Hi Marta, I'd like us to make our own cordless pipette controller: the motorized thing a lab technician holds in one hand to fill and empty glass or plastic pipettes with air. Cell culture labs already buy their pipettes from us and keep asking for one. Plan on 30,000 a year, at no more than 30 euros for parts and assembly.

It has to take pipettes from 0.1 to 100 mL, whose top ends measure 4.8 to 8 mm, and hold them steady. It should fill 25 mL in under 5 seconds, yet let people creep up to the line on a small pipette. They should be able to set the speed with a thumb and see it. Give it at least 20 kPa of suction and of pressure. Emptying must also work by gravity alone, and the user should feel where blowing out begins. When they let go, no drop may fall for 30 seconds. People do this all day, so no finger pull over 8 N. A 30 N squeeze, or a pipette shoved in with 40 N, mustn't break anything.

Keep it under 180 g with its battery, and within 160 mm long, 140 high and 40 wide without the pipette. One charge should last an 8-hour day with 3 hours of actual pumping. It recharges overnight from the 5 V supplies labs already have, with a 3.5 x 1.3 mm barrel plug, and users should be able to swap a tired battery without tools. Someone will overfill it: the liquid mustn't reach the works, and whatever gets wet must come off by hand and either survive 20 minutes in the autoclave at 121 °C or be cheap to replace. The rest gets wiped with 70% ethanol.

# The design

**What the brief comes down to**

- Flow: 25 mL in 5 s is 5 mL/s. Separately, at least 20 kPa either way.
- Energy: the pumping hours and the display must fit one small cell.
- Three states in one hand: hold, drain by gravity, and pump in or out.
- Abuse: 30 N on a trigger, 40 N up the nose, and an overfill.

**Fitting pump, valves and cell round a hanging pipette**

1. *A pistol shape.* In line above the pipette, the cell (52 mm), pump (36), valve block (46) and nose cone (52) stack to 186 mm, over the 140 allowed in height. So the pump goes in the grip, the valves behind the triggers, and the cell along the top. A cell in the grip would put a lid under the palm; on top, the lid stays clear of the hand.

**Moving 5 mL of air a second**

2. *A diaphragm pump.* A piston for 100 mL with a 35 mm bore needs a 104 mm stroke, and its rod as much again. A roller pump on 2.5 mm hose (4.9 mm² of bore) must flatten 1 m of hose a second. A diaphragm on an eccentric 0.8 mm off centre strokes 1.6 mm. Between a 14.5 mm chamber and a 6.5 mm head that sweeps 0.145 mL; at 5000 rpm it is 12 mL/s. Over half can be lost to dead space and flaps.

3. *The pump's pieces.* Two acetal eccentric halves press on the 1.5 mm shaft and keep the PA6 rod's greased eye between their cheeks. One silicone sheet carries both flaps. Four screws clamp bracket, diaphragm, chamber plate, sheet and cover, and the squeezed rubber rims are the seals.

**Switching the air without electricity**

4. *Valves worked by the fingers.* This pump blows only one way, so valves must choose which port meets the pipette. A solenoid holding with 0.5 W through 3 h takes 1.5 Wh; with the pump's 2.4 Wh that exceeds the cell's 3.6 Wh. It also costs more than a turned stem. So each trigger pushes a brass needle in one acetal block.

5. *Seals that lift.* An O-ring under each stem's head sits in a 30° seat and is pulled shut by the return spring. It lifts within the first 0.4 mm, so it never slides. The needle in front of it is 2.97 mm in a 3 mm bore. That thin gap meters the air until its tapered end reaches the seat's throat at 3.2 mm, when the way is free.

6. *Two stages in the lower trigger.* Its vent stays open until 4 mm, so liquid drains by gravity. At 3.5 mm the trigger meets a sprung switch plunger, which the finger should feel. Beyond 4 mm the vent is shut and the pump can blow out. The upper trigger's vent shuts at 0.6 mm, so that suction starts early.

7. *Finger force.* The spring is fitted 15 mm shorter than its free length, at 0.25 N/mm: 3.7 N. At 5 mm it gives 5 N, and the lower switch adds 2 N.

**A nose for every pipette, and for the overfill**

8. *One rubber adapter.* Changeable sockets would get lost. A silicone taper from 8.2 to 4.3 mm takes every end from 4.8 to 8 mm. Lips of 7.3 and 4.3 mm guide thick and thin ends below the seal, though thin ones not yet steadily enough.

9. *A filter as the barrier.* A bought 25 mm hydrophobic disc passes air and blocks when wetted. Its luer cones push into silicone bores of 3.9 mm, above and below. A polypropylene cone on a 32 x 1.5 thread comes off in three turns. It lands on the mount's rim, so the user cannot overtighten the seals, which are squeezed 0.3 mm each.

**Housing, cell and keys**

10. *Two ABS halves, parted on the centre plane.* Walls are 2 mm. Ribs and pockets hold the inner pieces, and five screws close the halves.

11. *A 14500 cell, 3.6 V and 1000 mAh,* lies under a sliding lid and has its own plug. One of 800 mAh, worn to 80%, gives 2.3 Wh, short of the 2.6 Wh that a day takes.

12. *Two keys and a small display* sit on the rear slope under the thumb. An uncut polyester film covers both, so wiping cannot wet the switches.

**How the pieces are made at 30,000 a year**

- Shells, lid, cone, mount, caps, frame, valve block and cover, and the pump's plastic pieces: injection moulded, with draft and cored sections. The cone needs an unscrewing core. The valve bores are reamed, because a gap of only 0.03 mm on the diameter sets the slowest flow.
- Adapter, gasket, diaphragm and flap sheet: pressed in silicone, parted off the sealing faces.
- Stems and hose nipples: turned from brass bar.
- Return springs: coiled from stainless wire.
- Key panel, film and foam pads: die cut.
- Bought: motor, cell, filter, display, switches, socket, O-rings, screws, washer and hose. The control board is a populated FR4 board.

**Order of assembly**

1. Clamp the diaphragm to the rod, add the eccentrics, lay them in the bracket and press in the motor's shaft. Screw on the motor, then the head.
2. Press the nipples into the valve block, insert the ringed stems from the rear, and add springs and caps. Laser-weld the cover last, since the stems are backed through its opening.
3. Solder display and key switches to the board, and stake on the frame.
4. Lay switches, socket, pump, valves, nose mount, hoses and display in the left shell.
5. Close with the right shell and five screws, and stick on the overlay.
6. Fit gasket, filter, adapter and cone, then cell and lid. Test flow and dripping.

**Check against the brief**

One change named below is not yet in the model: it still has the short adapter and cone.

- Pipette ends of 4.8 to 8 mm, up to 100 mL: missed with thin ends, the rest to be tested. This is the weakest spot. A 4.8 mm end pushed sideways at its tip, or a full 100 mL pipette held at 30°, leaves the seal little in hand. Thin ends may lean by 3 to 6°. That is not steady: before release, adapter and cone must grow longer downward, with each lip farther below its seal, though this hides more of the pipette's top. Trials with both these pipettes must show how much longer.
- 25 mL in 5 s: to be tested; I estimate 7 mL/s, or 3.6 s.
- 20 kPa: to be tested; estimate 26 kPa.
- Creeping to the line: to be tested on small pipettes.
- Speed set by thumb and shown: to be tested with the board's program; the keys and the display are in place.
- Gravity draining with a felt limit: the limit is in place, but that users feel it isn't shown. The switch adds about 1 N within 0.2 mm at 3.5 mm; trials must tell whether it needs a sharper step. The flow from 0.4 mm up to it is to be tested.
- No drop in 30 s: to be tested.
- Finger pull under 8 N: met at nominal values, 6.9 N at the end of the lower trigger. The tolerances of spring and switch must be added up from their data sheets, and stay within the other 1.1 N.
- 30 N squeeze: to be tested. The lower trigger sits 10 mm below the block's lower pegs, which take 44 N between them. Each 3 mm peg bends at about 13 MPa, low for acetal.
- 40 N shove: to be tested. In the socket it presses adapter, filter and gasket up against the mount. A pipette that misses the mouth pushes on the cone, whose 72 mm² landing then sees 0.6 MPa.
- Mass: met, about 145 g of the 180 allowed, which leaves 35 g for the longer cone and adapter.
- Size: met, 141 x 123 x 36 mm over the collar, within 160 x 140 x 40. The cone can grow 44 mm before it reaches below the grip.
- 8-hour day: to be tested. 3 h at 0.8 W plus 8 h of display at 0.02 W is 2.6 of a new cell's 3.6 Wh, before the controller's own draw. Down to 80%, the cell still gives 2.88 Wh. It costs more than one of 800 mAh, and its length with the protection board is to be checked against the bay.
- Overnight charge through the 3.5 x 1.3 mm plug: to be tested with the board's charging circuit; 1 Ah at 0.3 A takes 3.3 h, plus the taper at the end.
- Battery swap without tools: met. The lid slides off at 8 N, and the cell lifts out by its tab and unplugs.
- Overfill: that the filter holds liquid back at full suction is to be tested. It is replaced, at a price still to be asked, and cone and adapter come off by hand. Both materials stand 121 °C; repeated cycles are to be tested. A wetted filter stops work until it is changed.
- Ethanol wiping: to be tested on the ABS near the screws.
- 30 euros: not costed; parts and assembly must be priced at 30,000 a year before release. Finger-worked valves, a motor that never reverses, one cap shape for both triggers and moulded pieces serve it.

design.py (build123d, millimetres) builds the pieces and their assembly, and ends with product, the parts list, where each made piece names the folder of its shop programs. Part 1 of 2:

FILE: design.py
"""Motorized pipette controller, 0.1 to 100 mL."""
import math
from functools import cache

from build123d import *

ADD, CUT = Mode.ADD, Mode.SUBTRACT
FOOT = (Align.CENTER, Align.CENTER, Align.MIN)

# Housing. The nose axis is x = 0 and the seam y = 0.
HALF, WALL, RIB, DRAFT, RAKE = 15.5, 2, 1.4, 2, 17
BASE, TOP, LEAN = 8.5, 131, math.tan(math.radians(RAKE))
OUTLINE = [  # corner x, z; its radius at the seam and on the flank; depth and width of the round on the side that follows
    (-15.5, 107.5, 2.5, 1, 15, 14.5),  # nose
    (-10.5, TOP, 24, 7, 9, 9),  # top
    (97, TOP, 12, 3, 3.5, 3.5),  # display face
    (117.5, 104.3, 3, 1.5, 5, 6),  # chin
    (98, 96.5, 9, 12, 11, 12.5),  # throat
    (98, 81.5, 28, 28, 11, 12.5),  # swell
    (106, 66, 22, 10, 11, 12.5),  # back
    (125.5, BASE, 6, 2, 4, 4),  # base
    (82, BASE, 6, 3, 5, 5),  # front
    (55.5, 103, 19, 22, 4, 4),  # underside
]
BACK = 6  # the side of the outline that the grooves cross
GROOVES, GROOVE_TOP, GROOVE_PITCH, GROOVE_START = 8, 61.5, 5.8, 84
GROOVE_R, GROOVE_DEPTH = 2, 0.55
RING_D, RING_Z, RING_H = 35.6, 105, 7
LIP, LIP_H = 0.9, 1.2
LIP_GAPS = [(-20, 100, 19, 113), (26, 115, 120, 135), (100, 100, 120, 116), (55, 56, 76, 99), (98, 5, 120, 13)]
NOSE_SCREWS, NOSE_WEB, NOSE_EYE = [(-1, 117.5), (14, 117.5)], 3, 3.2  # their bosses clamp the web of the nose mount
SCREWS, SCREW_SEAT = [([(88, 113.5), (77.5, 52), (104, 13)], 0), (NOSE_SCREWS, NOSE_WEB / 2)], 2  # places, and the boss's end off the seam
PILOT, SCREW_CLEAR = 1.7, 2.4  # for tapping screws ST2.2
SOCKET_X, SOCKET_Z = 114, BASE + 2.3
SOCKET_W, SOCKET_H, SOCKET_NOSE = 7, 7.5, 6  # for a DC plug 3.5 x 1.3

# Lid and cell bay
DECK, LID_NOSE, LID_SIDE, LID_GAP = 125.5, 28.5, 34, 0.1
THUMB_X, THUMB_L, THUMB_W, THUMB_H = 35, 12, 16, 0.6
LID_WALL, LID_PLAY, LID_TRAVEL = 1.2, 0.2, 75
LUGS, LUG_L, LUG_T = (42, 79), 8, 1.1
RAIL, RAIL_Y, RAIL_LIP = (37, 83.5), 8.7, 1
CATCH_X, CATCH_Z, CATCH_W, CATCH_T, CATCH_CREST = 85.3, 125.9, 6, 1.2, 128.3
BEAD_X, BEAD_L, CATCH_BITE = 84.2, 1.4, 0.75
BAY, BAY_HALF, CRADLES, LEAD_NOTCH = (31.2, 95), 7.7, (42, 68), 6
CELL_D, CELL_L, CELL_X, CELL_Z = 14.5, 52, 31.6, 121.3  # size 14500 with its protection
CELL_PAD_X, CELL_PAD_Y, CELL_PAD_Z = 55, 10.8, 117.7  # foam squeezes the cell from both sides

# Nose
COLLAR_D, COLLAR_Z, COLLAR_H = 36, 93.5, 11.2
FLUTES, FLUTE_W, FLUTE_DEPTH = 18, 2.8, 0.6
CONE_Z, CONE_TIP, CONE_ROOT = 53, 17.4, 25.7
PIPETTE_D, PIPETTE_L, PIPETTE_TIP = 5.6, 84, 12
CONE_MOUTH, THREAD_D, THREAD_PITCH, THREAD_Z, THREAD_L = 11.5, 32, 1.5, 99.3, 4.5
STOP_D, STOP_Z = 33.4, THREAD_Z + THREAD_L  # the cone lands on the mount's rim, which sets the squeeze of the seals
NOSE_THREAD = {"d": THREAD_D, "pitch": THREAD_PITCH, "from": [0, 0, THREAD_Z], "to": [0, 0, STOP_Z]}
FILTER_D, FILTER_Z, FILTER_T = 29, 95.5, 3.5  # the housing of a 25 mm membrane
SPIGOT_D, SPIGOT_L, LUER = 3.95, 7.5, 0.06  # luer male
GRIP_MOUTH, GRIP_THROAT, GRIP_L, GRIP_Z = 9.3, 4.3, 22, 65  # the taper of a serological pipette nose
MOUTH_LIP, GUIDE_BORE, INNER_LIP_Z, INNER_LIP_ROOM, SLEEVE_D = 7.3, 8.2, 74, 6.4, 13  # for mouth ends of 4.8 to 8
SEAL_BORE, SQUEEZE, GASKET_D, GASKET_TOP = 3.9, 0.3, 10, 107.3
GASKET_NECK, GASKET_BEAD, GASKET_GROOVE, GASKET_BEAD_Z = 8.4, 10.7, 10.45, 104.8
ROOF_Z, NECK_D, FLANGE_W, FLANGE_T, NOSE_PORT = 102.5, 13, 16, 1.6, (7, 111.2)
NOSE_BARB = Pos(NOSE_PORT[0], 0, NOSE_PORT[1]) * Rot(0, 90, 0)
BARB_L, BARB_D, BARB_CREST, BARB_BORE, HOSE_D = 5.5, 2.9, 3.25, 1.3, 4  # for hose of 2.5 bore

# Triggers and valve; along a valve, sizes count from its spring seat
CAP_D, CAP_X, CAP_Z, CAP_PITCH = 13, 44.5, 88, 20.5
STROKE, CAP_L, CAP_COLLAR, CAP_FLANGE = 5, 22.5, 18.5, 1.5
CAP_BORE, CAP_BOSS, SHANK_D, SHANK_L = 10.4, 5, 2.5, 6
SPRING_D, SPRING_WIRE, SPRING_COILS = 9.5, 0.6, 6.5
SPRING_L, SPRING_FREE = 14, 29
BORE, BARREL_D, BARREL_L, GUIDE_L, TRAY_W, TRAY_T = 3, 8, 19, 5.5, 10, 4
GALLERY_W, GALLERY_T, COVER_T, PLUG_T = 7, 2.5, 1.5, 1
STEM_D, STEM_SHOULDER, STEM_HEAD, STEM_TAIL = 2.97, -11, 5.4, 12.8
WAIST_D, WAIST, NEEDLE_D, NEEDLE = 2.1, (1.2, 7), 2.92, (7.4, 8.4)  # the needle widens to the stem's size
SEAT_D, SEAT_Z, SEAT_ANGLE = 4.4, 11.8, 30
RING_ROOT, RING_CORD, RING_GROOVE = 2.1, 1, 1.1  # for an O-ring 2 x 1
VENT_W, VENT_R, VENT_SHUTS = 1.2, 2.3, (0.6, 4)  # fill, deliver: the travel at which the vent shuts
PORT_Z, PORT_D, PORT_ANGLES, PORT_BOSS = 7, 1.3, (35, -10), 5.5
NIPPLE_D, NIPPLE_SHANK, NIPPLE_L, NIPPLE_RIM, NIPPLE_FLANGE = 2.5, 2.56, 3, 4.2, 1
NIPPLE_GROOVE_D, NIPPLE_GROOVE_W, NIPPLE_GROOVE_Z, NIPPLE_HOLE = 2.3, 0.6, -1.8, 3.15  # the acetal creeps into the groove
RISER, PEGS, PEG_D, PEG_L = 16, (-11.5, 10.5), 3, 3
SWITCH_W, SWITCH_Y, SWITCH_Z, CHECK = 5.8, -8.2, 2.2, 3.5
SWITCHES = [(7.5, 0.2, 5.5), (5, CHECK, 2)]  # fill, deliver: length, the travel at which the trigger meets the plunger, the plunger's own
SEAT_X = CAP_X + CAP_L + STROKE
VALVE = Pos(SEAT_X, 0, CAP_Z) * Rot(0, 90, 0)
VALVES = [(0, 0), (CAP_PITCH, CAP_PITCH * LEAN)]  # down, back
PORTS = [  # suction, pressure, nose
    *(Pos(down, 0, back + PORT_Z) * Rot(0, 0, angle) * Rot(0, 90, 0) * Pos(0, 0, PORT_BOSS) for (down, back), angle in zip(VALVES, PORT_ANGLES)),
    Pos(-RISER, 0, BARREL_L - TRAY_T - RISER * LEAN - 2) * Rot(180, 0, 0),
]

# Pump: y along the motor, z from its shaft toward the head
PUMP = Plane((106.8, 0, 30.8), (0, -1, 0), (-1, 0, -LEAN)).location
THROW, JOURNAL_D, CHEEK_D, CHEEK_T, SHAFT_D, SHAFT_FLAT = 0.8, 4.9, 5.9, 0.9, 1.5, 0.5
ROD_L, ROD_W, ROD_EYE, ROD_BORE, ROD_HEAD, ROD_SPIGOT = 11.5, 3.2, 7.6, 5, 6.5, 3.6
CHAMBER_D, DIAPHRAGM_D, DIAPHRAGM_T, DIAPHRAGM_SEAT, WEB_T = 14.5, 17.5, 1.5, 1.2, 0.6
HEAD_W, HEAD_SCREWS, HEAD_NOTCH, PUMP_BARB_X = 20, 15.5, 2.6, 3.8
BOSS_Z, PLATE_Z, CHAMBER_Z, FLAP_Z, HEAD_Z = 5.9, 10, 12.2, 18.1, 21.7
FLAP_X, FLAP_Y, FLAP_D, FLAP_ROOM, FLAP_HINGE, FLAP_PORT = 4.4, 3, 3, 4.8, 1.8, 1.8
SHEET_W, SHEET_R, SHEET_T, SHEET_SEAT, SHEET_SPREAD, HINGE_T = 7.2, 3.5, 1, 0.8, 0.35, 0.6
MOTOR_D, MOTOR_FLATS, MOTOR_L, MOTOR_BOSS, MOTOR_SCREWS = 15.5, 12, 18.6, 5, 11
MOTOR_Y, SHELF_T, SHELF_END = 5.6, 1.4, -4.5
PAD_W, PAD_L, PAD_T = 11, 17, 5
ROD_FACE, SHAFT_END = ROD_L - THROW, ROD_W / 2 + 0.15 + CHEEK_T
CORNERS = GridLocations(HEAD_SCREWS, HEAD_SCREWS, 2, 2).locations
FLAPS = [(-FLAP_X, FLAP_Y), (FLAP_X, FLAP_Y)]  # inlet, outlet
PUMP_PORTS = [Pos(s * PUMP_BARB_X, HEAD_W / 2, (FLAP_Z + HEAD_Z) / 2) * Rot(-90, 0, 0) for s in (-1, 1)]

# Display: y up the sloping face from the panel's top edge, z out of it
SLOPE = math.radians(37.5)
PANEL = Plane((102.5, 0, 123.8), (0, 1, 0), (math.cos(SLOPE), 0, math.sin(SLOPE))).location
PANEL_W, PANEL_L, PANEL_R, PANEL_T = 23, 21.5, 3.5, 0.2
WINDOW_W, WINDOW_H, WINDOW_Y = 18, 7.4, -5.7
KEY_D, KEY_X, KEY_Y = 6.4, 5, -14.2
KEYS = [(-KEY_X, KEY_Y), (KEY_X, KEY_Y)]
FILM_T, LEDGE, KEY_TRAVEL = 0.1, 1.4, 0.25  # the film is stuck down on the shells' ledge all round
KEY_ROOM, KEY_DEPTH = 9, 0.45  # round each key the film is free of frame and panel, so that it flexes lightly
LCD_W, LCD_H = 19.5, 8
FRAME_Z, FRAME_T, FLANGE_Z = -0.4, 1.4, -2.5
TACT_W, TACT_H, TACT_PIN, TACT_L = 4.5, 2.7, 2.4, 3.3
BOARD_W, BOARD_TOP, BOARD_END, BOARD_T, BOARD_Z = 25, 3, -18.6, 1.2, FRAME_Z - TACT_H - TACT_L
BOARD_PEG, BOARD_PEGS = 1.5, [(-10, -11.5), (10, -14.2)]
BOARD_PLUGS = [(4.2, -0.4), (0, -15.2)]  # battery, grip
BOARD_SIDE = [(BOARD_W / 2, BOARD_TOP), (BOARD_W / 2, BOARD_END + 1.5), (BOARD_W / 2 - 1.5, BOARD_END)]
BOARD_OUTLINE = BOARD_SIDE + [(-x, y) for x, y in BOARD_SIDE[::-1]]
BOARD = PANEL * Pos(0, 0, BOARD_Z) * Rot(0, 180, 0)


def spot(place, *point):
    return (place * Pos(*point)).position


def way(place, *direction):
    return spot(place, *direction) - place.position


def turned(profile, place=Location(), mode=ADD):
    """Revolves (diameter, height) points about the z axis of a place."""
    with BuildPart() as part:
        with BuildSketch(Plane.XZ):
            Polygon(*[(d / 2, z) for d, z in profile], align=None)
        revolve(axis=Axis.Z)
    add(place * part.part, mode=mode)


def barb(place, depth):
    """A hose barb, its bore going on into the piece."""
    turned([(0, -0.5), (BARB_D, -0.5), (BARB_D, 2.5), (BARB_CREST, 2.7), (BARB_D, BARB_L - 0.4), (BARB_D - 0.4, BARB_L), (0, BARB_L)], place)
    turned([(0, -depth), (BARB_BORE - 0.25, -depth), (BARB_BORE, BARB_L), (0, BARB_L)], place, CUT)


def across(places, size, root, tip, mode=ADD, draft=0.5, angle=0):
    """Circles, rectangles or a polygon in the side view, drawn from y = -root to y = -tip with draft."""
    with BuildSketch(Plane.XZ.offset(root)) as sketch:
        with Locations(*places):
            if isinstance(size, list):
                Polygon(*size, align=None)
            elif isinstance(size, tuple):
                Rectangle(*size, rotation=angle)
            else:
                Circle(size / 2)
    faces = [f if (f.normal_at().Y < 0) == (tip > root) else -f for f in sketch.sketch.faces()]
    extrude(faces, abs(tip - root), taper=draft, mode=mode)


def pocket(places, length, height, rim, angle=0):
    """A rib that runs round a part."""
    with BuildPart() as ribs:
        across(places, (length + 0.2 + 2 * RIB, height + 0.2 + 2 * RIB), HALF, rim, angle=angle)
        across(places, (length + 0.2, height + 0.2), rim, HALF, CUT, angle=angle)
    add(ribs.part)


def side_lines(k, wall):
    """Direction of one side of the outline, and the four lines that shape it: seam, start of the round, its corner, flank."""
    (x0, z0, _, _, depth, width), (x1, z1, *_) = OUTLINE[k], OUTLINE[(k + 1) % len(OUTLINE)]
    along, slope = Vector(x1 - x0, 0, z1 - z0).normalized(), math.tan(math.radians(DRAFT))
    steps = [(wall, 0), (wall, HALF - width), (wall, HALF - wall), (depth, HALF - wall)]
    return along, [Vector(x0, -y, z0) + Vector(along.Z, 0, -along.X) * (inset + y * slope) for inset, y in steps]


@cache
def skin(wall=0):
    """The left half of the housing's form, less a wall: drafted, rounded sides that blend at the corners."""
    bends = []
    for k, (_, _, seam, flank, *_) in enumerate(OUTLINE):
        (u, before), (v, after) = side_lines(k - 1, wall), side_lines(k, wall)
        turn, rows = u.cross(v).Y, []
        for p, q, radius in zip(before, after, [seam - math.copysign(wall, turn)] * 3 + [flank]):
            reach = radius * math.tan(math.radians(u.get_angle(v)) / 2)
            p, q = p + u * ((q - p).cross(v).Y / turn), q + v * ((q - p).cross(u).Y / turn)
            rows.append([p - u * reach, p - u * reach * 0.4, q + v * reach * 0.4, q + v * reach])
        bends.append(rows)
    strips = [s for a, b in zip(bends, bends[1:] + bends[:1]) for s in (a, [[p[-1], q[0]] for p, q in zip(a, b)])]
    faces = [Face.make_bezier_surface(s[:2]) for s in strips]
    faces += [Face.make_bezier_surface(s[1:], [[w] * len(s[0]) for w in (1, 0.7, 1)]) for s in strips]
    faces += [Face(Wire([Edge.make_bezier(*s[k]) for s in strips])) for k in (0, 3)]
    return Solid(Shell(faces)).fix()


def lid_outline(gap):
    return [(LID_NOSE + gap, TOP + 5), (LID_NOSE + gap, TOP - 0.8 + gap), (LID_SIDE + gap, DECK + gap), (120, DECK + gap), (120, TOP + 5)]


def panel_outline(grow, z):
    with BuildSketch(Plane.XY.offset(z)) as sketch:
        with Locations((0, -PANEL_L / 2)):
            Rectangle(PANEL_W + 2 * grow, PANEL_L + 2 * grow)
        fillet(sketch.vertices().group_by(Axis.Y)[-1], max(0.6 + grow, 0.3))
        fillet(sketch.vertices().group_by(Axis.Y)[0], PANEL_R + grow)
    return sketch.sketch


def panel_cut(grow, floor):
    """The left half of the panel's outline, sunk into the housing with draft from the seam."""
    with BuildPart() as cut:
        extrude(panel_outline(grow + 0.02, floor - 1), 2 - floor)
        for y in (-1, HALF):
            draft = y * math.tan(math.radians(0.6))
            with BuildSketch(Plane.YZ.offset(-y)), Locations((-PANEL_L / 2, floor - draft)):
                Rectangle(PANEL_L + 2 * (grow - draft), 8, align=(Align.CENTER, Align.MIN))
        loft(mode=Mode.INTERSECT)
    return PANEL * cut.part


@cache
def grooved_half():
    with BuildPart() as ring:
        with BuildSketch(Plane.XZ) as section:
            Polygon((0, RING_Z - 1), (RING_D / 2, RING_Z - 1), (RING_D / 2, RING_Z + RING_H - 0.5), (0, RING_Z + RING_H + 2), align=None)
            fillet(section.vertices().sort_by(Axis.Y)[-2], 2)
        revolve(axis=Axis.Z)
        across([(0, RING_Z + 10)], (50, 20), 0, 20, Mode.INTERSECT, draft=1)
    with BuildPart() as rail:
        across([(sum(RAIL) / 2, DECK + 0.7)], (RAIL[1] - RAIL[0], 3.6), 0, RAIL_Y + RAIL_LIP, draft=1)
        across([(sum(RAIL) / 2, DECK)], (60, 2 * (LID_GAP + LUG_T + LID_PLAY)), RAIL_Y, HALF, CUT, draft=0)
    with BuildPart() as groove:
        along, lines = side_lines(BACK, GROOVE_DEPTH - GROOVE_R)
        seam, start, corner, flank = (p + along * ((GROOVE_TOP - p.Z) / along.Z) for p in lines)
        end = Vector(GROOVE_START, flank.Y, GROOVE_TOP)
        with BuildLine() as path:
            Line(seam + (seam - start), start)
            Bezier(start, corner, flank, weights=[1, 0.7, 1])
            Line(flank, end)
        with BuildSketch(Plane(end, (0, -1, 0), (1, 0, 0))):
            Circle(GROOVE_R)
        sweep(path=path.line)
        add(Plane(end, (0, -1, 0), (-1, 0, 0)) * Solid.make_sphere(GROOVE_R, angle1=0))
    with BuildPart() as half:
        add(skin())
        add(ring.part)
        across([(0, 0)], lid_outline(-0.22), HALF + 0.5, -1, CUT, draft=1)
        add(rail.part)
        add(panel_cut(0.2, FRAME_Z), mode=CUT)
        add([Pos(along * (-k * GROOVE_PITCH / along.Z)) * groove.part for k in range(GROOVES)], mode=CUT)
    return half.part


@cache
def shell_openings():
    """What passes through the wall, across the seam."""
    with BuildPart() as holes:
        across([(sum(BAY) / 2, DECK + 1.5)], (BAY[1] - BAY[0], 8), -1, BAY_HALF, draft=1)
        across([(BAY[0], DECK + 1.5)], (2 * WALL, 8), -1, LEAD_NOTCH / 2, draft=1)  # lets the cell's lead in and out with it
        with Locations((0, 0, RING_Z)):
            Cylinder(NECK_D / 2 + 0.15, 7)
        with Locations((SOCKET_X, 0, BASE)):
            Cylinder(SOCKET_NOSE / 2 + 0.1, 7)
        with Locations(*[VALVE * Pos(down, 0, back - STROKE - CAP_L) for down, back in VALVES]):
            Cylinder(CAP_D / 2 + 0.2, CAP_L, align=FOOT)
        add(panel_cut(-LEDGE, -3))
    return holes.part


def shell_ribs(left):
    """Deck, ribs and bosses, drawn from the flank to their tips"""
    pegs = [(SEAT_X + BARREL_L - TRAY_T / 2 + down * LEAN, CAP_Z - down) for down in PEGS]
    head, board = spot(PUMP, 0, 0, (BOSS_Z + HEAD_Z) / 2), spot(PANEL, 0, -8, BOARD_Z - BOARD_T - RIB / 2)
    with BuildPart() as ribs:
        across([(x, CELL_Z - 2.5) for x in CRADLES], (RIB, 12), HALF, 4.5)
        with Locations(Pos(CELL_X, 0, CELL_Z) * Rot(0, 90, 0)):
            Cylinder(CELL_D / 2 + 0.05, CELL_L, align=FOOT, mode=CUT)
            Box(10, CELL_D + 0.1, CELL_L, align=(Align.MAX, Align.CENTER, Align.MIN), mode=CUT)
        across([(BAY[0] - WALL + 45, DECK + 4)], (90, 2 * (4 + WALL)), HALF, -1, draft=0.7)  # deck
        across([(CELL_X - 1.1, CELL_Z + 1), (CELL_X + CELL_L + 0.8, CELL_Z + 1)], (RIB, 7), HALF, 4.5)  # cell's end stops
        across([(CELL_X + CELL_L + 2.8, CELL_Z - 1.3)], (4, RIB), HALF, 5)  # buttress of the rear one
        across([(CELL_PAD_X + x, CELL_PAD_Z + 1) for x in (-6, -2, 2, 6)], (RIB, PAD_W + 1), HALF, CELL_PAD_Y)  # seat of the cell's pad
        across([(s * (FLANGE_W / 2 + 1.25), RING_Z + 2.4) for s in (-1, 1)], (2.4, 2.8), HALF, 3)  # keys for the nose mount
        across([(board.X, board.Z)], (RIB + 0.9, 15), HALF, BOARD_W / 2 - 1.2, draft=8, angle=math.degrees(SLOPE))  # wedges board and frame against the wall
        across(pegs, PEG_D + 2.6, HALF, TRAY_W / 2 + 0.15)
        across(pegs, PEG_D + 0.15, TRAY_W / 2, HALF, CUT)
        pocket([(head.X, head.Z)], HEAD_Z - BOSS_Z + 0.7, HEAD_W + 0.7, HEAD_W / 2 - 1.2, RAKE)
        pocket([(SOCKET_X, SOCKET_Z + SOCKET_H / 2 - 0.75)], SOCKET_W, SOCKET_H + 1.5, 1.5)
        across([(SOCKET_X, SOCKET_Z + SOCKET_H / 2)], (SOCKET_W + 1, RIB), HALF, SOCKET_W / 2 + 0.05)
        for screws, end in SCREWS:
            across(screws, 5 if left else 7.4, HALF, end)
            if left:
                across(screws, SCREW_CLEAR, 0, 3.5 - end, CUT)
                across(screws, PILOT + 0.1, 0, HALF - 3, CUT)
        if left:
            for (down, back), (length, *_) in zip(VALVES, SWITCHES):
                switch = [(SEAT_X + back + SWITCH_Z + length / 2, CAP_Z - down)]
                pocket(switch, length, SWITCH_W, 6.5)
                across(switch, (length + 1, RIB), HALF, SWITCH_W / 2 - SWITCH_Y + 0.05)
                across(switch, (length + 4, 3.6), 6, 2 - SWITCH_Y, CUT)
        else:
            guard = spot(PUMP, 0, -SHAFT_END - 1 - RIB / 2, 0)
            across([(guard.X, guard.Z)], (5, RIB), HALF, 0, angle=RAKE)  # keeps the eccentric on the shaft
    return ribs.part


def lid_catch():
    """A springy finger over the cell bay: it holds with a ramp of 45 degrees, and lets the lid in over a flatter one"""
    root, top = BAY[1], CATCH_Z + CATCH_T
    with BuildPart() as catch:
        across([(0, 0)], [(CATCH_X, CATCH_Z), (root + 0.2, CATCH_Z), (root + 0.2, DECK - 0.5), (root + 2.6, DECK - 0.5), (root + 0.7, top), (CATCH_X + 4, top),
                          (CATCH_X + 1.7, CATCH_CREST), (CATCH_X + CATCH_CREST - top, CATCH_CREST), (CATCH_X, top)], 0, CATCH_W)
    return catch.part


@cache
def shell_room(left):
    with BuildPart() as ring:
        with Locations((0, 0, RING_Z)):
            Cylinder(RING_D / 2 - WALL, 20)
        across([(0, RING_Z + RING_H / 2)], (50, RING_H - 2 * WALL), 0, 20, Mode.INTERSECT, draft=1)
    with BuildPart() as room:
        add([skin(WALL), ring.part])
        add(shell_ribs(left), mode=CUT)
        add(shell_openings())
        if not left:
            add(Pos(0, -LIP_H - 0.15, 0) * shell_lip(0.15))
            add(lid_catch(), mode=CUT)
    return room.part


@cache
def shell_lip(play=0):
    """Lines up the shells between the openings; with play, its rebate"""
    outer, inner = (skin(wall).faces().sort_by(Axis.Y)[-1].outer_wire() for wall in (WALL - LIP - play, WALL + 2 * play))
    with BuildPart() as lip:
        extrude(Face(outer, [inner]), LIP_H + play, dir=(0, 1, 0))
        for x0, z0, x1, z1 in LIP_GAPS:
            across([((x0 + x1) / 2, (z0 + z1) / 2)], (x1 - x0 - 3 * play, z1 - z0 - 3 * play), 1, -2, CUT, draft=0)
    return lip.part


@cache
def shell_outside(left):
    with BuildPart() as outside:
        add(grooved_half())
        if not left:
            add(lid_catch())
            for screws, end in SCREWS:
                across(screws, 5.1, HALF + 1, end + SCREW_SEAT, CUT)  # screw wells
                across(screws, SCREW_CLEAR, end + SCREW_SEAT, end, CUT, draft=0)
    return outside.part


def make_left_shell():
    with BuildPart() as shell:
        add(shell_outside(True))
        add(shell_room(True), mode=CUT)
        add(shell_lip())
    return shell.part


def make_right_shell():
    with BuildPart() as shell:
        add(shell_outside(False))
        add(shell_room(False), mode=CUT)
        mirror(about=Plane.XZ, mode=Mode.REPLACE)
    return shell.part


def lid_room():
    """The ceiling falls toward the rear, as draft for the slide that forms the lugs"""
    return Pos(LID_NOSE, 0, TOP) * Rot(0, 0.75, 0) * Pos(-LID_NOSE, 0, -TOP) * skin(LID_WALL)


def make_lid():
    with BuildPart() as lugs:
        across([(x, DECK + LID_GAP + LUG_T / 2 - 1) for x in LUGS], (LUG_L, LUG_T + 2), HALF, RAIL_Y + LID_PLAY, draft=0)
        across([(BEAD_X + BEAD_L / 2, CATCH_CREST - CATCH_BITE + 2)], (BEAD_L, 4), 0, CATCH_W, draft=0)  # bead for the catch
    with BuildPart() as lid:
        add(skin())
        add(lid_room() - lugs.part, mode=CUT)
        across([(0, 0)], lid_outline(LID_GAP), HALF + 1, -1, Mode.INTERSECT, draft=0)
        mirror(about=Plane.XZ)
        with BuildSketch(Plane.XY.offset(TOP - 0.5)) as arrow:
            Polygon((THUMB_X, -THUMB_W / 2), (THUMB_X + THUMB_L, 0), (THUMB_X, THUMB_W / 2), align=None)
            fillet(arrow.vertices(), 1)
        extrude(amount=THUMB_H + 0.5, taper=25)  # thumb pad
    return lid.part


def cone_inside(z):
    return CONE_TIP - 2 * 1.8 + (CONE_ROOT - CONE_TIP) * (z - CONE_Z) / (COLLAR_Z - CONE_Z)


def make_nose_cone():
    top, floor = COLLAR_Z + COLLAR_H, FILTER_Z - 0.3
    with BuildPart() as cone:
        turned([(CONE_MOUTH + 1.2, CONE_Z), (CONE_TIP, CONE_Z), (CONE_ROOT, COLLAR_Z), (COLLAR_D - 0.5, COLLAR_Z), (COLLAR_D, top), (STOP_D + 0.4, top),
                (STOP_D + 0.3, STOP_Z), (THREAD_D, STOP_Z), (THREAD_D, THREAD_Z - 0.5), (FILTER_D + 1.2, THREAD_Z - 1), (FILTER_D + 1, floor),
                (cone_inside(floor), floor), (cone_inside(CONE_Z + WALL), CONE_Z + WALL), (CONE_MOUTH, CONE_Z + WALL), (CONE_MOUTH, CONE_Z + 0.6)])
        rims = cone.edges().filter_by(GeomType.CIRCLE)
        fillet(rims.group_by(Axis.Z)[0].sort_by(SortBy.RADIUS)[-1], 1)
        fillet(rims.filter_by(lambda e: abs(e.radius - COLLAR_D / 2 + 0.25) < 0.01), 2)
        with BuildSketch(Plane.XY.offset(COLLAR_Z - 1)):
            with PolarLocations(COLLAR_D / 2 - FLUTE_DEPTH - 0.25, FLUTES):
                Polygon((0, -FLUTE_W / 2 + 0.3), (2, -FLUTE_W / 2 - 0.7), (2, FLUTE_W / 2 + 0.7), (0, FLUTE_W / 2 - 0.3), align=None)
        extrude(amount=COLLAR_H - 1.2, taper=1, mode=CUT)
    return cone.part


def make_adapter():
    """A pipette seals in the taper and is steadied lower down: a thick one by the guide and the lip in its mouth, a thin one by the inner lip.
    Ribs bear on the cone and leave the sleeve room to stretch"""
    foot, top, taper = CONE_Z + WALL, FILTER_Z + SQUEEZE, (GRIP_MOUTH - GRIP_THROAT) / GRIP_L
    ribs = [p for z in (62, 70, 78, 86) for p in ((SLEEVE_D, z - 0.5), (cone_inside(z), z), (cone_inside(z + 2), z + 2), (SLEEVE_D, z + 2.5))]
    guide_end, room_end, throat = ((d, GRIP_Z + (GRIP_MOUTH - d) / taper) for d in (GUIDE_BORE, INNER_LIP_ROOM, GRIP_THROAT))
    mouth_lip = [(GRIP_MOUTH, foot), (MOUTH_LIP, foot + 1.5), (MOUTH_LIP, foot + 2), (GUIDE_BORE, foot + 2.3)]
    inner_lip = [(GRIP_MOUTH - taper * (INNER_LIP_Z - GRIP_Z), INNER_LIP_Z), (GRIP_THROAT, INNER_LIP_Z + 0.8), (GRIP_THROAT, INNER_LIP_Z + 1.4),
                 (INNER_LIP_ROOM, INNER_LIP_Z + 1.4)]
    filter_seal = [(GRIP_THROAT, top - 3), (SEAL_BORE, top - 2.4), (SEAL_BORE, top - 1.6), (SEAL_BORE + 1, top)]
    with BuildPart() as adapter:
        turned([(0, foot), (cone_inside(foot), foot), *ribs[1:], (SLEEVE_D, top - 3), (20, top - 2.5), (20, top), (0, top)])
        turned([(0, foot), *mouth_lip, guide_end, *inner_lip, room_end, throat, *filter_seal, (0, top)], mode=CUT)
    return adapter.part


def make_gasket():
    """Its bead snaps into the mount's groove, and its neck leaves the rubber room to swell round the filter's spigot"""
    foot, top = FILTER_Z + FILTER_T - SQUEEZE, GASKET_TOP - 0.2
    with BuildPart() as gasket:
        turned([(SEAL_BORE + 1, foot), (16, foot), (16, ROOF_Z), (GASKET_NECK, ROOF_Z), (GASKET_NECK, GASKET_BEAD_Z - 0.5), (GASKET_BEAD, GASKET_BEAD_Z),
                (GASKET_BEAD, top - 0.9), (GASKET_D - 0.8, top), (SEAL_BORE, top), (SEAL_BORE, foot + 0.8)])
    return gasket.part


def make_nose_mount():
    """The filter's disc hangs free under it, for the fingers; two shell screws clamp its web"""
    flange, tower = RING_Z + WALL + 0.25, NOSE_PORT[1] + 2.4
    (first, height), (last, _) = NOSE_SCREWS
    front, step, rear, low, high = first - NOSE_EYE, NOSE_PORT[0] - 0.5, last + NOSE_EYE, height - NOSE_EYE, height + NOSE_EYE
    web = [(front, flange + 1), (step, flange + 1), (step, low), (rear, low), (rear, high), (front, high)]
    with BuildPart() as mount:
        turned([(0, THREAD_Z), (THREAD_D - 1, THREAD_Z), (THREAD_D, THREAD_Z + 0.3), (THREAD_D, STOP_Z), (STOP_D, STOP_Z), (STOP_D, RING_Z - 0.4),
                (NECK_D, RING_Z), (NECK_D, flange + 0.5), (6, flange + 0.5), (6, tower), (0, tower)])
        for side in (1, -1):
            across([(0, flange + FLANGE_T / 2)], (FLANGE_W, FLANGE_T + 0.2), 0, side * FLANGE_W / 2, draft=0.7)
        across([(0, 0)], web, NOSE_WEB / 2, -NOSE_WEB / 2, draft=0)
        across(NOSE_SCREWS, SCREW_CLEAR + 0.2, NOSE_WEB, -NOSE_WEB, CUT, draft=0)
        turned([(0, -NOSE_PORT[0]), (4, -NOSE_PORT[0]), (4, 0), (0, 0)], NOSE_BARB)
        turned([(0, THREAD_Z), (THREAD_D - 5, THREAD_Z), (THREAD_D - 5.2, ROOF_Z), (GASKET_D + 0.8, ROOF_Z), (GASKET_D, ROOF_Z + 0.7),
                (GASKET_D, GASKET_BEAD_Z - 0.3), (GASKET_GROOVE, GASKET_BEAD_Z), (GASKET_GROOVE, GASKET_TOP - 0.8), (GASKET_D, GASKET_TOP),
                (3, GASKET_TOP + 0.2), (2.8, tower - 1.4), (0, tower - 1.4)], mode=CUT)
        barb(NOSE_BARB, NOSE_PORT[0])
    return mount.part


def make_trigger_cap():
    boss, seat = CAP_L + STROKE + STEM_SHOULDER, CAP_L + STROKE - SPRING_L
    with BuildPart() as cap:
        turned([(0, 0), (CAP_D - 0.4, 0), (CAP_D, CAP_L - CAP_FLANGE), (CAP_COLLAR, CAP_L - CAP_FLANGE), (CAP_COLLAR, CAP_L), (CAP_BORE, CAP_L),
                (CAP_BORE - 0.4, 2.2), (CAP_BOSS + 0.1, 2.2), (CAP_BOSS - 0.25, boss), (SHANK_D + 0.1, boss), (SHANK_D - 0.08, boss - 0.5),
                (SHANK_D - 0.08, boss - SHANK_L + 0.25), (SHANK_D - 0.8, boss - SHANK_L - 0.1), (SHANK_D - 1, 2.6), (0, 2.6)])
        fillet(cap.edges().group_by(Axis.Z)[0], 1)
        with Locations((0, 0, 0.8 - 16)):
            Sphere(16, mode=CUT)  # finger dish
        with BuildSketch(Plane.XY.offset(2)):
            with PolarLocations((CAP_BORE + CAP_BOSS) / 4, 4):
                Rectangle(3.4, 1.1)
        extrude(amount=seat - 2, taper=0.6)  # spring seat
    return cap.part


def make_valve_stem():
    """Knurled shank, guide land, waist, needle and head. The spring draws the O-ring under the head into its seat; it lifts in the first
    0.4 of travel and rubs nowhere. The needle's narrow gap then meters the air: 0.2 mL/s under 25 mbar, 1.4 at 2.2, free from 3.2"""
    tip, groove = STEM_SHOULDER - SHANK_L, SEAT_Z - RING_GROOVE
    with BuildPart() as stem:
        turned([(0, tip), (SHANK_D - 0.6, tip), (SHANK_D, tip + 0.3), (SHANK_D, STEM_SHOULDER), (STEM_D, STEM_SHOULDER), (STEM_D, WAIST[0]),
                (WAIST_D, WAIST[0]), (WAIST_D, WAIST[1]), (NEEDLE_D, NEEDLE[0]), (STEM_D, NEEDLE[1]), (STEM_D, groove), (RING_ROOT, groove),
                (RING_ROOT, SEAT_Z), (STEM_HEAD, SEAT_Z), (STEM_HEAD, STEM_TAIL), (0, STEM_TAIL)])
    return stem.part


def make_spring():
    with BuildPart() as spring:
        turned([(SPRING_D - 2 * SPRING_WIRE, 0), (SPRING_D, 0), (SPRING_D, SPRING_L), (SPRING_D - 2 * SPRING_WIRE, SPRING_L)])
    return spring.part


def raked(z, depth, width, mode=ADD):
    """A slot-shaped layer that leans with the grip, from the hose riser to the lower valve."""
    with BuildSketch() as slot:
        with Locations(((CAP_PITCH - RISER) / 2, 0)):
            SlotCenterToCenter(CAP_PITCH + RISER, width)
    with BuildPart() as layer:
        extrude(Pos(0, 0, -10) * slot.sketch, 50)
        split(bisect_by=Plane((0, 0, z), z_dir=(-LEAN, 0, 1)), keep=Keep.TOP)
        split(bisect_by=Plane((0, 0, z + depth), z_dir=(-LEAN, 0, 1)), keep=Keep.BOTTOM)
    add(layer.part, mode=mode)


def make_valve_block(stock=0):
    """Each bore joins a pump hose to the room by two slots at the front, and to the pipette's gallery by the seat at the rear.
    With stock: as moulded"""
    tray, throat = BARREL_L - TRAY_T, SEAT_Z - (SEAT_D - BORE + stock / 2) / 2 / math.tan(math.radians(SEAT_ANGLE))
    with BuildPart() as block:
        for (down, back), angle in zip(VALVES, PORT_ANGLES):
            turned([(0, -GUIDE_L), (BARREL_D - 1, -GUIDE_L), (BARREL_D, 0), (BARREL_D + 1, BARREL_L), (0, BARREL_L)], Pos(down, 0, back))
            with BuildSketch(Plane(Pos(down, 0, back + BARREL_L) * Rot(0, 0, angle) * Rot(180, 0, 0))):
                Rectangle(PORT_BOSS + 0.15, 4.7, align=(Align.MIN, Align.CENTER))  # seat of the nipple
                Rectangle(CAP_D / 2, 1.8, align=(Align.MAX, Align.CENTER))  # stop of the cap
            extrude(amount=BARREL_L, taper=0.8)
            with BuildSketch(Plane(Pos(down, 0, back + BARREL_L) * Rot(180, 0, 0))):
                Rectangle(1.8, TRAY_W + 0.6)  # seats the spring, and shuts the switch in its pocket
            extrude(amount=BARREL_L, taper=0.6)
        split(bisect_by=Plane((0, 0, tray + TRAY_T / 2), z_dir=(-LEAN, 0, 1)), keep=Keep.BOTTOM)
        raked(tray, TRAY_T, TRAY_W)
        with Locations(*[Pos(down, 0, tray + TRAY_T / 2 + down * LEAN) * Rot(90, 0, 0) for down in PEGS]):
            Cylinder(PEG_D / 2, TRAY_W + 2 * PEG_L)
        turned([(0, -4), (5.6, -4), (5.4, 0), (0, 0)], PORTS[2])
        raked(BARREL_L - GALLERY_T, 5, GALLERY_W, CUT)
        for (down, back), shuts in zip(VALVES, VENT_SHUTS):
            turned([(0, -GUIDE_L), (BORE - stock / 2, -GUIDE_L), (BORE - stock, PORT_Z), (BORE - stock / 2, throat), (SEAT_D, SEAT_Z),
                    (STEM_HEAD + 0.8, SEAT_Z), (STEM_HEAD + 1, BARREL_L), (0, BARREL_L)], Pos(down, 0, back), CUT)
            with BuildSketch(Plane((down, 0, back - GUIDE_L))):
                Rectangle(VENT_W, 2 * VENT_R)
            extrude(amount=GUIDE_L + WAIST[0] + shuts, taper=0.5, mode=CUT)
        for port, hole in zip(PORTS, (PORT_D, PORT_D, NIPPLE_D)) if not stock else []:
            turned([(0, -PORT_BOSS), (hole, -PORT_BOSS), (hole, -NIPPLE_HOLE - 0.35), (NIPPLE_D, -NIPPLE_HOLE), (NIPPLE_D, 0), (5, 0), (5, 1), (0, 1)],
                   port, CUT)
        if stock:
            turned([(0, -PORT_BOSS), (NIPPLE_D - 0.5, -PORT_BOSS), (NIPPLE_D - 0.3, 0), (0, 0)], PORTS[2], CUT)
    return block.part


def make_valve_cover():
    with BuildPart() as cover:
        raked(BARREL_L - PLUG_T, PLUG_T, GALLERY_W)
        raked(BARREL_L - PLUG_T, PLUG_T, GALLERY_W - 1.6, CUT)
        raked(BARREL_L, COVER_T, TRAY_W)
    return cover.part


def make_nipple():
    z = NIPPLE_FLANGE
    with BuildPart() as nipple:
        turned([(BARB_BORE, -NIPPLE_L), (NIPPLE_SHANK - 0.4, -NIPPLE_L), (NIPPLE_SHANK, 0.3 - NIPPLE_L), (NIPPLE_SHANK, 0), (NIPPLE_RIM, 0),
                (NIPPLE_RIM, z), (BARB_D, z), (BARB_D, z + 2.5),
                (BARB_CREST, z + 2.5), (BARB_CREST, z + 2.8), (BARB_D - 0.4, z + BARB_L), (BARB_BORE, z + BARB_L)])
        turned([(NIPPLE_GROOVE_D, 0), (NIPPLE_RIM, 0), (NIPPLE_RIM, NIPPLE_GROOVE_W), (NIPPLE_GROOVE_D, NIPPLE_GROOVE_W)], Pos(0, 0, NIPPLE_GROOVE_Z), CUT)
    return nipple.part


def head_plate(z, thickness, hole, draft=0):
    """One layer of the pump's head, with the holes of its four screws."""
    with BuildSketch(Plane.XY.offset(z)) as square:
        RectangleRounded(HEAD_W, HEAD_W, (HEAD_W - HEAD_SCREWS) / 2)
    extrude(square.sketch, thickness, taper=draft)
    for corner in CORNERS:
        turned([(0, z - 4.5), (hole - 0.1, z - 4.5), (hole + 0.12, z + 6), (0, z + 6)], corner, CUT)


def make_pump_bracket():
    shelf = MOTOR_Y - SHELF_T
    with BuildPart() as bracket:
        for corner in CORNERS:
            turned([(0, BOSS_Z), (4.4, BOSS_Z), (HEAD_W - HEAD_SCREWS, PLATE_Z), (0, PLATE_Z)], corner)
        for z, outer, inner, face, toe in ((PLATE_Z, 8.6, 7.2, shelf - 0.1, -1.5), (SHELF_END, 8.45, 7.35, shelf + 0.07, 2)):
            with BuildSketch(Plane.XY.offset(z)):
                side = [(outer, MOTOR_Y), (outer, toe), (inner, toe), (inner, face)]
                Polygon(*side, *[(-x, y) for x, y in side[::-1]], align=None)
        loft(ruled=True)  # motor shelf between two gussets
        head_plate(PLATE_Z, CHAMBER_Z - PLATE_Z, PILOT)
        turned([(0, PLATE_Z), (ROD_HEAD + 3, PLATE_Z), (ROD_HEAD + 3.1, PLATE_Z + 0.9), (CHAMBER_D, CHAMBER_Z), (0, CHAMBER_Z)], mode=CUT)
        with Locations(Pos(0, shelf, 0) * Rot(90, 0, 0)):
            Cylinder(MOTOR_BOSS / 2 + 0.05, 2 * SHELF_T + 1, mode=CUT)
            with GridLocations(MOTOR_SCREWS, 0, 2, 1):
                Cylinder(0.9, 2 * SHELF_T + 1, mode=CUT)
    return bracket.part


def make_eccentric():
    """Two of these face each other on the shaft's flat, and keep the rod's greased eye between their cheeks"""
    cheek, end, grip = SHAFT_END - CHEEK_T, SHAFT_END, 0.02
    with BuildPart() as eccentric:
        turned([(0, 0), (JOURNAL_D - 0.2, 0), (JOURNAL_D, 0.2), (JOURNAL_D, cheek), (CHEEK_D, cheek), (CHEEK_D, end), (0, end)], Pos(0, -THROW, 0))
        with BuildSketch():
            Circle(SHAFT_D / 2 - grip)
            split(bisect_by=Plane.ZX.offset(SHAFT_FLAT - grip), keep=Keep.BOTTOM)
        extrude(amount=end, mode=CUT)
        for mouth in (Location(), Pos(0, 0, end) * Rot(180, 0, 0)):
            turned([(0, 0), (SHAFT_D + 0.2, 0), (0, 0.7)], mouth, CUT)
    return eccentric.part


def make_pump_rod(stock=0):
    """The washer seats on the spigot, which sets the squeeze of the diaphragm's hub. With stock: as moulded"""
    top = ROD_L + DIAPHRAGM_SEAT
    with BuildPart() as rod:
        turned([(0, 2), (ROD_W - 0.2, 2), (ROD_W - 0.2, 3.2), (4.4, 4.5), (4.4, ROD_L - 1.7), (ROD_HEAD, ROD_L - 1.2), (ROD_HEAD, ROD_L),
                (ROD_SPIGOT, ROD_L), (ROD_SPIGOT, top), (0, top)])
        with Locations(Rot(90, 0, 0)):
            Cylinder(ROD_EYE / 2, ROD_W)
            Cylinder((ROD_BORE - stock) / 2, 10, mode=CUT)
        with Locations((0, 0, top)):
            Hole(PILOT / 2, 6.8)
    return rod.part


def make_diaphragm():
    """Hub and rim are drawn unsqueezed; the thin web between them takes 0.7 N over the stroke"""
    squeeze = (DIAPHRAGM_T - DIAPHRAGM_SEAT) / 2
    hub, rim, web = ROD_FACE - squeeze, CHAMBER_Z - squeeze, ROD_FACE + DIAPHRAGM_SEAT
    with BuildPart() as diaphragm:
        turned([(ROD_SPIGOT, hub), (ROD_HEAD, hub), (ROD_HEAD, web - WEB_T), (CHAMBER_D, CHAMBER_Z), (CHAMBER_D, rim), (DIAPHRAGM_D, rim),
                (DIAPHRAGM_D, rim + DIAPHRAGM_T), (CHAMBER_D, rim + DIAPHRAGM_T), (CHAMBER_D, CHAMBER_Z + WEB_T), (ROD_HEAD, web),
                (ROD_HEAD, hub + DIAPHRAGM_T), (ROD_SPIGOT, hub + DIAPHRAGM_T)])
    return diaphragm.part


def make_chamber_plate():
    """Its roof clears the diaphragm's washer and screw by 0.5 at the end of the stroke"""
    rim, roof = CHAMBER_Z + DIAPHRAGM_SEAT, CHAMBER_Z + 2.35
    with BuildPart() as plate:
        head_plate(CHAMBER_Z, FLAP_Z - CHAMBER_Z, SCREW_CLEAR, 0.7)
        turned([(0, CHAMBER_Z), (DIAPHRAGM_D + 0.6, CHAMBER_Z), (DIAPHRAGM_D + 0.6, rim), (CHAMBER_D, rim), (CHAMBER_D - 1.6, roof - 0.3), (5.9, roof),
                (3.8, roof + 1.8), (0, roof + 1.8)], mode=CUT)
        with BuildSketch(Plane.XY.offset(FLAP_Z)):
            with Locations((0, FLAP_Y)):
                SlotCenterToCenter(2 * FLAP_X, SHEET_W + 0.5)
        extrude(amount=-SHEET_SEAT, mode=CUT)
        with Locations((*FLAPS[0], FLAP_Z)):
            Hole(FLAP_ROOM / 2, SHEET_SEAT + 0.9)  # room for the inlet flap
        with Locations((-FLAP_X - 0.7, FLAP_Y - 1.1, FLAP_Z), (*FLAPS[1], FLAP_Z)):
            Hole(FLAP_PORT / 2, FLAP_Z - rim)
        with Locations((-6.3, -3.7, FLAP_Z), (6.3, -3.7, FLAP_Z)):
            Hole(1.8, 2.4)  # cored out
    return plate.part


def make_flap_sheet():
    """Only the rim is squeezed, and as it spreads it centres the flaps on their ports. They lie flat on their seats, either way up"""
    with BuildPart() as sheet:
        with BuildSketch():
            RectangleRounded(2 * FLAP_X + SHEET_W, SHEET_W, SHEET_R)
            with PolarLocations(FLAP_X, 2):
                Circle(FLAP_ROOM / 2, mode=CUT)
        extrude(amount=SHEET_T)
        with Locations((0, 0, SHEET_T / 2)):
            Box(2 * FLAP_X, FLAP_HINGE, HINGE_T)
            with PolarLocations(FLAP_X - SHEET_SPREAD, 2):
                Cylinder(FLAP_D / 2, SHEET_SEAT)
    return sheet.part


def make_pump_cover():
    with BuildPart() as cover:
        head_plate(FLAP_Z, HEAD_Z - FLAP_Z, SCREW_CLEAR)
        with BuildSketch(Plane.XY.offset(HEAD_Z)), GridLocations(HEAD_W, HEAD_W, 2, 2):
            RectangleRounded(9.2, 9.2, 2.3)
        extrude(amount=-HEAD_NOTCH, mode=CUT)  # screw seats
        for (x, y), d, port in zip(FLAPS, (FLAP_PORT, FLAP_ROOM), PUMP_PORTS):
            turned([(0, 0), (d, 0), (d - 0.1, 2.5), (0, 2.5)], Pos(x, y, FLAP_Z), CUT)
            barb(port, HEAD_W / 2 - FLAP_Y)
    return cover.part


def make_pump_pad():
    with BuildPart() as pad:
        with BuildSketch():
            RectangleRounded(PAD_W, PAD_L, 1)
        extrude(amount=PAD_T)
    return pad.part


def make_display_frame(staked=True):
    """Backs the panel round the keys, and carries the board on two legs with heat-staked pegs"""
    back, edge, peg, keypad = FRAME_Z - FRAME_T, PANEL_W / 2 - LEDGE - 0.2, BOARD_PEG - 0.15, WINDOW_Y - LCD_H / 2 - 0.2
    end = [(2.3, -BOARD_T), (1.7, -BOARD_T - 0.8), (0, -BOARD_T - 0.8)] if staked else [(peg - 0.15, -BOARD_T - 2), (0, -BOARD_T - 2)]
    with BuildPart() as frame:
        extrude(panel_outline(-LEDGE - 0.2, FRAME_Z), -FRAME_T)
        with BuildSketch(Plane.XY.offset(back)):
            with Locations((0, -8.5)), GridLocations(2 * edge - FRAME_T, 0, 2, 1):
                Rectangle(FRAME_T, 15)
        extrude(amount=FLANGE_Z - back)
        split(bisect_by=Plane.ZX.offset(keypad), keep=Keep.BOTTOM)
        with BuildSketch(Plane.XY.offset(FLANGE_Z)):
            with Locations((0, -8.5)), GridLocations(BOARD_W / 2 + edge - FRAME_T, 0, 2, 1):
                Rectangle(BOARD_W / 2 - edge + FRAME_T, 15)
        extrude(amount=BOARD_Z - FLANGE_Z, taper=1)
        with Locations((0, keypad)):
            Box(2 * edge, PANEL_L, 20, align=(Align.CENTER, Align.MIN, Align.CENTER), mode=CUT)
        for x, y in BOARD_PEGS:
            turned([(0, 0), (peg, 0), (peg, -BOARD_T), *end], Pos(x, y, BOARD_Z))
        with Locations(*[(x, y, FRAME_Z) for x, y in KEYS]):
            CounterBoreHole(TACT_PIN / 2 + 0.3, KEY_ROOM / 2, KEY_DEPTH, FRAME_T)
    return frame.part


def make_key_panel():
    """The overlay's face: it frames the display, and its rims lead the thumb to the keys."""
    with BuildPart() as panel:
        with BuildSketch():
            add(panel_outline(0, 0))
            with Locations((0, WINDOW_Y)):
                RectangleRounded(WINDOW_W, WINDOW_H, 0.5, mode=CUT)
            with Locations(*KEYS):
                Circle(KEY_D / 2, mode=CUT)
        extrude(amount=PANEL_T)
    return panel.part


def make_panel_film():
    """The overlay's uncut layer: it seals window and keys, and the thumb presses the switches through it."""
    with BuildPart() as film:
        extrude(panel_outline(0, 0), FILM_T)
    return film.part


def make_control_board():
    with BuildPart() as board:
        with BuildSketch():
            Polygon(*BOARD_OUTLINE[::-1], align=None)
            with Locations(*[(-x, y) for x, y in BOARD_PEGS]):
                Circle(BOARD_PEG / 2, mode=CUT)
        extrude(amount=BOARD_T)
    return board.part


# Bought parts
def make_round(*profile):
    with BuildPart() as part:
        turned(profile)
    return part.part


def make_screw(d, length, head, height):
    with BuildPart() as screw:
        tip = 0.8 * d if d > 2 else 0.2
        turned([(0, -length), (d - tip, -length), (d, tip - length), (d, 0), (head, 0), (head, 0.55 * height), (0.66 * head, height), (0, height)])
        with Locations((0, 0, height)), PolarLocations(0, 2, angular_range=180):
            Box(head / 2, 0.5, height, mode=CUT)
    return screw.part


def make_motor():
    with BuildPart() as motor:
        Cylinder(MOTOR_D / 2, MOTOR_L, align=FOOT)
        Box(MOTOR_D, MOTOR_FLATS, 2 * MOTOR_L, mode=Mode.INTERSECT)
        Cylinder(MOTOR_BOSS / 2, 2.4)
        with GridLocations(MOTOR_SCREWS, 0, 2, 1):
            Cylinder(0.8, 4, mode=CUT)
            with Locations((0, 0, MOTOR_L)):
                Box(0.4, 1.5, 2, align=FOOT)
        Cylinder(SHAFT_D / 2 + 0.02, 12, mode=CUT)
    return motor.part


def make_motor_shaft():
    """The end of its flat is the eccentrics' stop."""
    with BuildPart() as shaft:
        turned([(0, -MOTOR_Y - 6), (SHAFT_D, -MOTOR_Y - 6), (SHAFT_D, SHAFT_END), (0, SHAFT_END)])
        with Locations((0, SHAFT_FLAT + 1, -SHAFT_END)):
            Box(2, 2, 10, align=FOOT, mode=CUT)
    return shaft.part


def make_switch(width, height, plunger, tags=False):
    with BuildPart() as switch:
        Box(width, width, height, align=FOOT)
        with Locations((0, 0, height)):
            Hole(plunger / 2 + 0.03, height - 0.8)
        if tags:
            with GridLocations(2, 0, 2, 1):
                Box(0.4, 0.8, 2.5, align=(Align.CENTER, Align.CENTER, Align.MAX))
    return switch.part


def make_plunger(d, travel, top):
    return make_round((0, 0.8 + travel), (d, 0.8 + travel), (d, top), (0, top))


def make_socket():
    with BuildPart() as socket:
        Box(SOCKET_W, SOCKET_W, SOCKET_H, align=FOOT)
        Cylinder(SOCKET_NOSE / 2, 4.2)
        turned([(1.3, -3), (3.8, -3), (3.8, 6), (1.3, 6)], mode=CUT)
        with Locations((0, 0, SOCKET_H)), GridLocations(4, 0, 2, 1):
            Box(0.4, 1.5, 2.5, align=FOOT)
    return socket.part

def make_battery():
    with BuildPart() as battery:
        Cylinder(CELL_D / 2, CELL_L, align=FOOT)
        with BuildSketch(Plane.XZ), Locations((-CELL_D / 2, 6)):
            Polygon((0.7, 0), (0.7, 2), (-0.2, 2), (-0.2, 20), (-0.4, 20), (-0.4, 0), align=None)  # pull tab, folded back
        extrude(amount=3, both=True)
    return battery.part


def make_filter():
    root = SPIGOT_D + LUER * SPIGOT_L
    return make_round((2.2, -SPIGOT_L), (SPIGOT_D, -SPIGOT_L), (root, 0), (FILTER_D, 0), (FILTER_D, FILTER_T), (root, FILTER_T),
                      (SPIGOT_D, FILTER_T + SPIGOT_L), (2.2, FILTER_T + SPIGOT_L))


def make_pipette():
    return make_round((1.2, 0), (2.6, 0), (4, 1.5), (5, PIPETTE_TIP - 1), (PIPETTE_D + 0.3, PIPETTE_TIP), (PIPETTE_D, PIPETTE_TIP + 0.8),
                      (PIPETTE_D, PIPETTE_L), (4, PIPETTE_L), (4, PIPETTE_TIP), (2.6, 2))


if __name__ == "__main__":
    valves = [VALVE * Pos(down, 0, back) for down, back in VALVES]
    switches = [v * Pos(0, SWITCH_Y, SWITCH_Z + length) * Rot(180, 0, 0) for v, (length, *_) in zip(valves, SWITCHES)]
    plungers = [make_plunger(2.4, travel, length + SWITCH_Z + STROKE - meets) for length, meets, travel in SWITCHES]
    nipples, socket = [VALVE * port * Pos(0, 0, NIPPLE_FLANGE) for port in PORTS], Pos(SOCKET_X, 0, SOCKET_Z)
    keys = [PANEL * Pos(x, y, 0) for x, y in KEYS]
    crank, motor = PUMP * Rot(90, 0, 0), PUMP * Pos(0, MOTOR_Y, 0) * Rot(-90, 0, 0)
    long_screw = make_screw(2.2, 13, 4.2, 1.8)
    assembly = Compound(children=[
        make_left_shell(),  # Left shell-1
        make_right_shell(),  # Right shell-1
        *[Pos(x, end + SCREW_SEAT, z) * Rot(-90, 0, 0) * long_screw for screws, end in SCREWS for x, z in screws],  # Shell screw
        make_lid(),  # Battery lid-1
        Pos(CELL_X, 0, CELL_Z) * Rot(0, 90, 0) * make_battery(),  # Battery-1
        *[Pos(CELL_PAD_X, s * CELL_PAD_Y, CELL_PAD_Z) * Rot(90 * s, 0, 90) * make_pump_pad() for s in (-1, 1)],  # Cell pad
        make_nose_mount(),  # Nose mount-1
        make_gasket(),  # Filter gasket-1
        Pos(0, 0, FILTER_Z) * make_filter(),  # Filter-1
        make_adapter(),  # Pipette adapter-1
        make_nose_cone(),  # Nose cone-1
        make_pipette(),  # Pipette-1
        VALVE * make_valve_block(),  # Valve block-1
        VALVE * make_valve_cover(),  # Valve cover-1
        *[VALVE * port * make_nipple() for port in PORTS],  # Hose nipple
        *[v * make_valve_stem() for v in valves],  # Valve stem
        *[v * Pos(0, 0, SEAT_Z - RING_CORD / 2) * Torus(1.5, RING_CORD / 2) for v in valves],  # O-ring
        *[v * Pos(0, 0, -SPRING_L) * make_spring() for v in valves],  # Return spring
        *[v * Pos(0, 0, -CAP_L - STROKE) * make_trigger_cap() for v in valves],  # Trigger cap
        switches[0] * make_switch(SWITCH_W, SWITCHES[0][0], 2.4, True),  # Fill switch-1
        switches[0] * plungers[0],  # Fill switch plunger-1
        switches[1] * make_switch(SWITCH_W, SWITCHES[1][0], 2.4, True),  # Deliver switch-1
        switches[1] * plungers[1],  # Deliver switch plunger-1
        PUMP * make_pump_bracket(),  # Pump bracket-1
        motor * make_motor(),  # Motor-1
        crank * make_motor_shaft(),  # Motor shaft-1
        *[crank * Pos(s * MOTOR_SCREWS / 2, 0, SHELF_T - MOTOR_Y) * make_screw(1.6, 3, 3.2, 1.3) for s in (-1, 1)],  # Motor screw
        *[crank * Rot(0, a, 0) * make_eccentric() for a in (0, 180)],  # Eccentric
        PUMP * Pos(0, 0, -THROW) * make_pump_rod(),  # Pump rod-1
        PUMP * make_diaphragm(),  # Diaphragm-1
        PUMP * Pos(0, 0, ROD_FACE + DIAPHRAGM_SEAT) * make_round((2.7, 0), (6, 0), (6, 0.5), (2.7, 0.5)),  # Diaphragm washer-1
        PUMP * Pos(0, 0, ROD_FACE + DIAPHRAGM_SEAT + 0.5) * make_screw(2.2, 6.5, 4.2, 1.8),  # Diaphragm screw-1
        PUMP * make_chamber_plate(),  # Chamber plate-1
        PUMP * Pos(0, FLAP_Y, FLAP_Z - (SHEET_SEAT + SHEET_T) / 2) * make_flap_sheet(),  # Flap sheet-1
        PUMP * make_pump_cover(),  # Pump cover-1
        *[PUMP * c * Pos(0, 0, HEAD_Z - HEAD_NOTCH) * long_screw for c in CORNERS],  # Pump screw
